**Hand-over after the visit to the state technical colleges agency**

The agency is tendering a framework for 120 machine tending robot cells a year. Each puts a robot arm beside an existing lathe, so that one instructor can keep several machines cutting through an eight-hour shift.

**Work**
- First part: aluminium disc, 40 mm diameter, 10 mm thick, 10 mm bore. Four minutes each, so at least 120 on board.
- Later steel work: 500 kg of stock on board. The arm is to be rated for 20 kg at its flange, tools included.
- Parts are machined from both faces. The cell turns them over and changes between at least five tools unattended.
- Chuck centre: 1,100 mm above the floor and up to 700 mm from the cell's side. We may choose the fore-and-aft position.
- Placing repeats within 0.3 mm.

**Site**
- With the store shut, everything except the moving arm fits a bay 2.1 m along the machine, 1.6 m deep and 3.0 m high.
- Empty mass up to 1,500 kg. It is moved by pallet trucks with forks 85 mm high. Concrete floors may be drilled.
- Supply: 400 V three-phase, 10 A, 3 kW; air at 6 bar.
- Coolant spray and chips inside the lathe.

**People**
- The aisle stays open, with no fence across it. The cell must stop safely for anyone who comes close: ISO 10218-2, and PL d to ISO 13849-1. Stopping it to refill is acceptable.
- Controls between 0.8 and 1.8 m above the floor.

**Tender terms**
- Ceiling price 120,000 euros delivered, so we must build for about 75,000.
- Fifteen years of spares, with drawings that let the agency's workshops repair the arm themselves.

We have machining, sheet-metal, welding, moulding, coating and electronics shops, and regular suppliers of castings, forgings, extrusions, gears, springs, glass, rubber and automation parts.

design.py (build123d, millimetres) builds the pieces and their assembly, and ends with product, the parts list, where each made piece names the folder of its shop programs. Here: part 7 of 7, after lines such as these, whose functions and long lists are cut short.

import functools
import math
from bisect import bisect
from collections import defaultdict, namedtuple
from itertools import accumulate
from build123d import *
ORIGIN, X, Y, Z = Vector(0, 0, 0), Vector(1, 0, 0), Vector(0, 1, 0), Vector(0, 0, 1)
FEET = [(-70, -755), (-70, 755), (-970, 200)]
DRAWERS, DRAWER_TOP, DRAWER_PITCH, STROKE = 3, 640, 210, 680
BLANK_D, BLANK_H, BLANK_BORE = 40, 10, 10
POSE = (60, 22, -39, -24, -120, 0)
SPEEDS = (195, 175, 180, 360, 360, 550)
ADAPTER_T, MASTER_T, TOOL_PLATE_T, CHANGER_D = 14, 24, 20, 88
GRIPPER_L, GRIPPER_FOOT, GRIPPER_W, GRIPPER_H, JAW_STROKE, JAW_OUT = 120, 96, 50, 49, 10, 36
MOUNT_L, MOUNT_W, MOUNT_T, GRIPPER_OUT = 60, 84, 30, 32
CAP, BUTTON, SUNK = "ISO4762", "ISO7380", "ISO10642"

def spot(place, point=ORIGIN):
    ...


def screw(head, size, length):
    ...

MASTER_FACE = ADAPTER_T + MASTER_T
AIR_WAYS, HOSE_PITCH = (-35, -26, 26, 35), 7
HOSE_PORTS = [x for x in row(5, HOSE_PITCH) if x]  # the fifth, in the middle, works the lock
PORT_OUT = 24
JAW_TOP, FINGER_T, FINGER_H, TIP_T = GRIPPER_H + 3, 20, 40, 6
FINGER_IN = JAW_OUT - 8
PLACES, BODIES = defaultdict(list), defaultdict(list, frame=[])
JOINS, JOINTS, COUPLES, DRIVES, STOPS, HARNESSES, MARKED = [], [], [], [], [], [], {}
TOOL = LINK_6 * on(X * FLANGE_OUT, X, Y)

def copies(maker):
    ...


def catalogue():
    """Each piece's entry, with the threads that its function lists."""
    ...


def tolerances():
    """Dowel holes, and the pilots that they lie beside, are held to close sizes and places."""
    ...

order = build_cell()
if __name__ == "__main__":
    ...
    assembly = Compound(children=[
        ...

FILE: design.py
        *copies(screw(BUTTON, 5, 8)),  # Button screw M5x8
        *copies(screw(BUTTON, 5, 10)),  # Button screw M5x10
        *copies(screw(BUTTON, 5, 12)),  # Button screw M5x12
        *copies(screw(BUTTON, 5, 14)),  # Button screw M5x14
        *copies(screw(BUTTON, 6, 8)),  # Button screw M6x8
        *copies(screw(BUTTON, 6, 10)),  # Button screw M6x10
        *copies(screw(BUTTON, 6, 12)),  # Button screw M6x12
        *copies(screw(BUTTON, 6, 16)),  # Button screw M6x16
        *copies(screw(BUTTON, 6, 20)),  # Button screw M6x20
        *copies(screw(BUTTON, 6, 25)),  # Button screw M6x25
        *copies(screw(BUTTON, 8, 20)),  # Button screw M8x20
        *copies(screw(CAP, 3, 8)),  # Cap screw M3x8
        *copies(screw(CAP, 3, 12)),  # Cap screw M3x12
        *copies(screw(CAP, 4, 8)),  # Cap screw M4x8
        *copies(screw(CAP, 4, 10)),  # Cap screw M4x10
        *copies(screw(CAP, 4, 12)),  # Cap screw M4x12
        *copies(screw(CAP, 4, 16)),  # Cap screw M4x16
        *copies(screw(CAP, 4, 25)),  # Cap screw M4x25
        *copies(screw(CAP, 4, 35)),  # Cap screw M4x35
        *copies(screw(CAP, 5, 10)),  # Cap screw M5x10
        *copies(screw(CAP, 5, 12)),  # Cap screw M5x12
        *copies(screw(CAP, 5, 14)),  # Cap screw M5x14
        *copies(screw(CAP, 5, 16)),  # Cap screw M5x16
        *copies(screw(CAP, 5, 25)),  # Cap screw M5x25
        *copies(screw(CAP, 5, 35)),  # Cap screw M5x35
        *copies(screw(CAP, 5, 40)),  # Cap screw M5x40
        *copies(screw(CAP, 5, 50)),  # Cap screw M5x50
        *copies(screw(CAP, 5, 60)),  # Cap screw M5x60
        *copies(screw(CAP, 6, 10)),  # Cap screw M6x10
        *copies(screw(CAP, 6, 12)),  # Cap screw M6x12
        *copies(screw(CAP, 6, 16)),  # Cap screw M6x16
        *copies(screw(CAP, 6, 25)),  # Cap screw M6x25
        *copies(screw(CAP, 6, 30)),  # Cap screw M6x30
        *copies(screw(CAP, 6, 35)),  # Cap screw M6x35
        *copies(screw(CAP, 6, 50)),  # Cap screw M6x50
        *copies(screw(CAP, 8, 10)),  # Cap screw M8x10
        *copies(screw(CAP, 8, 25)),  # Cap screw M8x25
        *copies(screw(CAP, 8, 30)),  # Cap screw M8x30
        *copies(screw(CAP, 8, 35)),  # Cap screw M8x35
        *copies(screw(CAP, 10, 35)),  # Cap screw M10x35
        *copies(screw(CAP, 10, 40)),  # Cap screw M10x40
        *copies(screw(CAP, 12, 25)),  # Cap screw M12x25
        *copies(screw(CAP, 12, 40)),  # Cap screw M12x40
        *copies(screw(CAP, 16, 35)),  # Cap screw M16x35
        *copies(screw(SUNK, 5, 12)),  # Countersunk screw M5x12
        *copies(screw(SUNK, 6, 10)),  # Countersunk screw M6x10
        *copies(screw(SUNK, 8, 16)),  # Countersunk screw M8x16
    ])

    # Motor torque x ratio x efficiency, rated and peak, in N m; the peaks are held to what the gearing bears
    torques = ((520, 1200), (1225, 2900), (500, 1050), (75, 160), (52, 110), (37, 70))
    arm_drives = [{"joint": f"J{k}", "by": [MARKED[f"J{k}"]["stator"], MARKED[f"J{k}"]["rotor"]], "rated": rated, "peak": peak, "speed": speed, "brake": True}
                  for k, (rated, peak), speed in zip(range(1, 7), torques, SPEEDS)]
    arm_drives[-1]["with"] = "J5"
    stand = lambda *angles: {f"J{k + 1}": angle - POSE[k] for k, angle in enumerate(angles)}
    grip = lambda name, stroke: {f"{name} jaw {k}": stroke for k in (1, 2)}
    turned_in, over_blank, at_blank = stand(-10, 23, -45, -15, 80, 0), stand(-33.2, 54.5, -53.6, -36.5, 114.9, -10.8), stand(-31.85, 71, -42.1, -36.5, 119.2, -13.7)
    at_machine = stand(*POSE[:3], 0, 60, 0)
    mount = TOOL * Pos(0, 0, MASTER_FACE + TOOL_PLATE_T)
    on_blank = FINGER_IN - TIP_T - BLANK_D / 2 - 0.2
    show = [(turned_in, 1), (over_blank, 0.7), (at_blank, 0.5), (grip("lower", on_blank), 0.3), (over_blank, 0.5), ({**turned_in, "stage 1": -STROKE / 8}, 0.8),
            ({**at_machine, "stage 1": -STROKE / 4}, 1), ({**grip("upper", JAW_STROKE), "stage 1": -STROKE / 3}, 0.5), ({"J6": 180, "stage 1": -STROKE / 2}, 1), (grip("lower", 0), 0.3)]
    product = {
        "name": "Machine tending cell with six-axis arm and three drawers",
        "yearly": 120,
        "pieces": catalogue(),
        "tolerances": tolerances(),
        "bodies": BODIES,
        "joins": JOINS,
        "joints": JOINTS,
        "stops": STOPS,
        "couples": COUPLES,
        "drives": arm_drives + DRIVES,
        "tools": [{"on": "Tool flange-1", "at": spot(TOOL, Z * 90), "payload_kg": 20}],
        "harnesses": HARNESSES,
        "order": order,
        "show": [{"move": move, "seconds": seconds} for move, seconds in show],
        "carries": [{"on": [MARKED["drawer 1"]], "newtons": 1960}],
        "stands": False,
        "mounted": [f"Floor plate-{k + 1}" for k in range(len(FEET))],
        "spec": {"grams": 1168000,
                 "volts": 400, "watts": 3000,
                 "flows": [{"of": "air", "bar": 6, "in": spot(TOOL, (hose, 0, ADAPTER_T - 1)), "out": spot(mount, (x, math.copysign(MOUNT_T / 2 - 2, x), PORT_OUT)), "bore": 2.5}
                           for hose, x in zip(HOSE_PORTS, AIR_WAYS)]},
    }
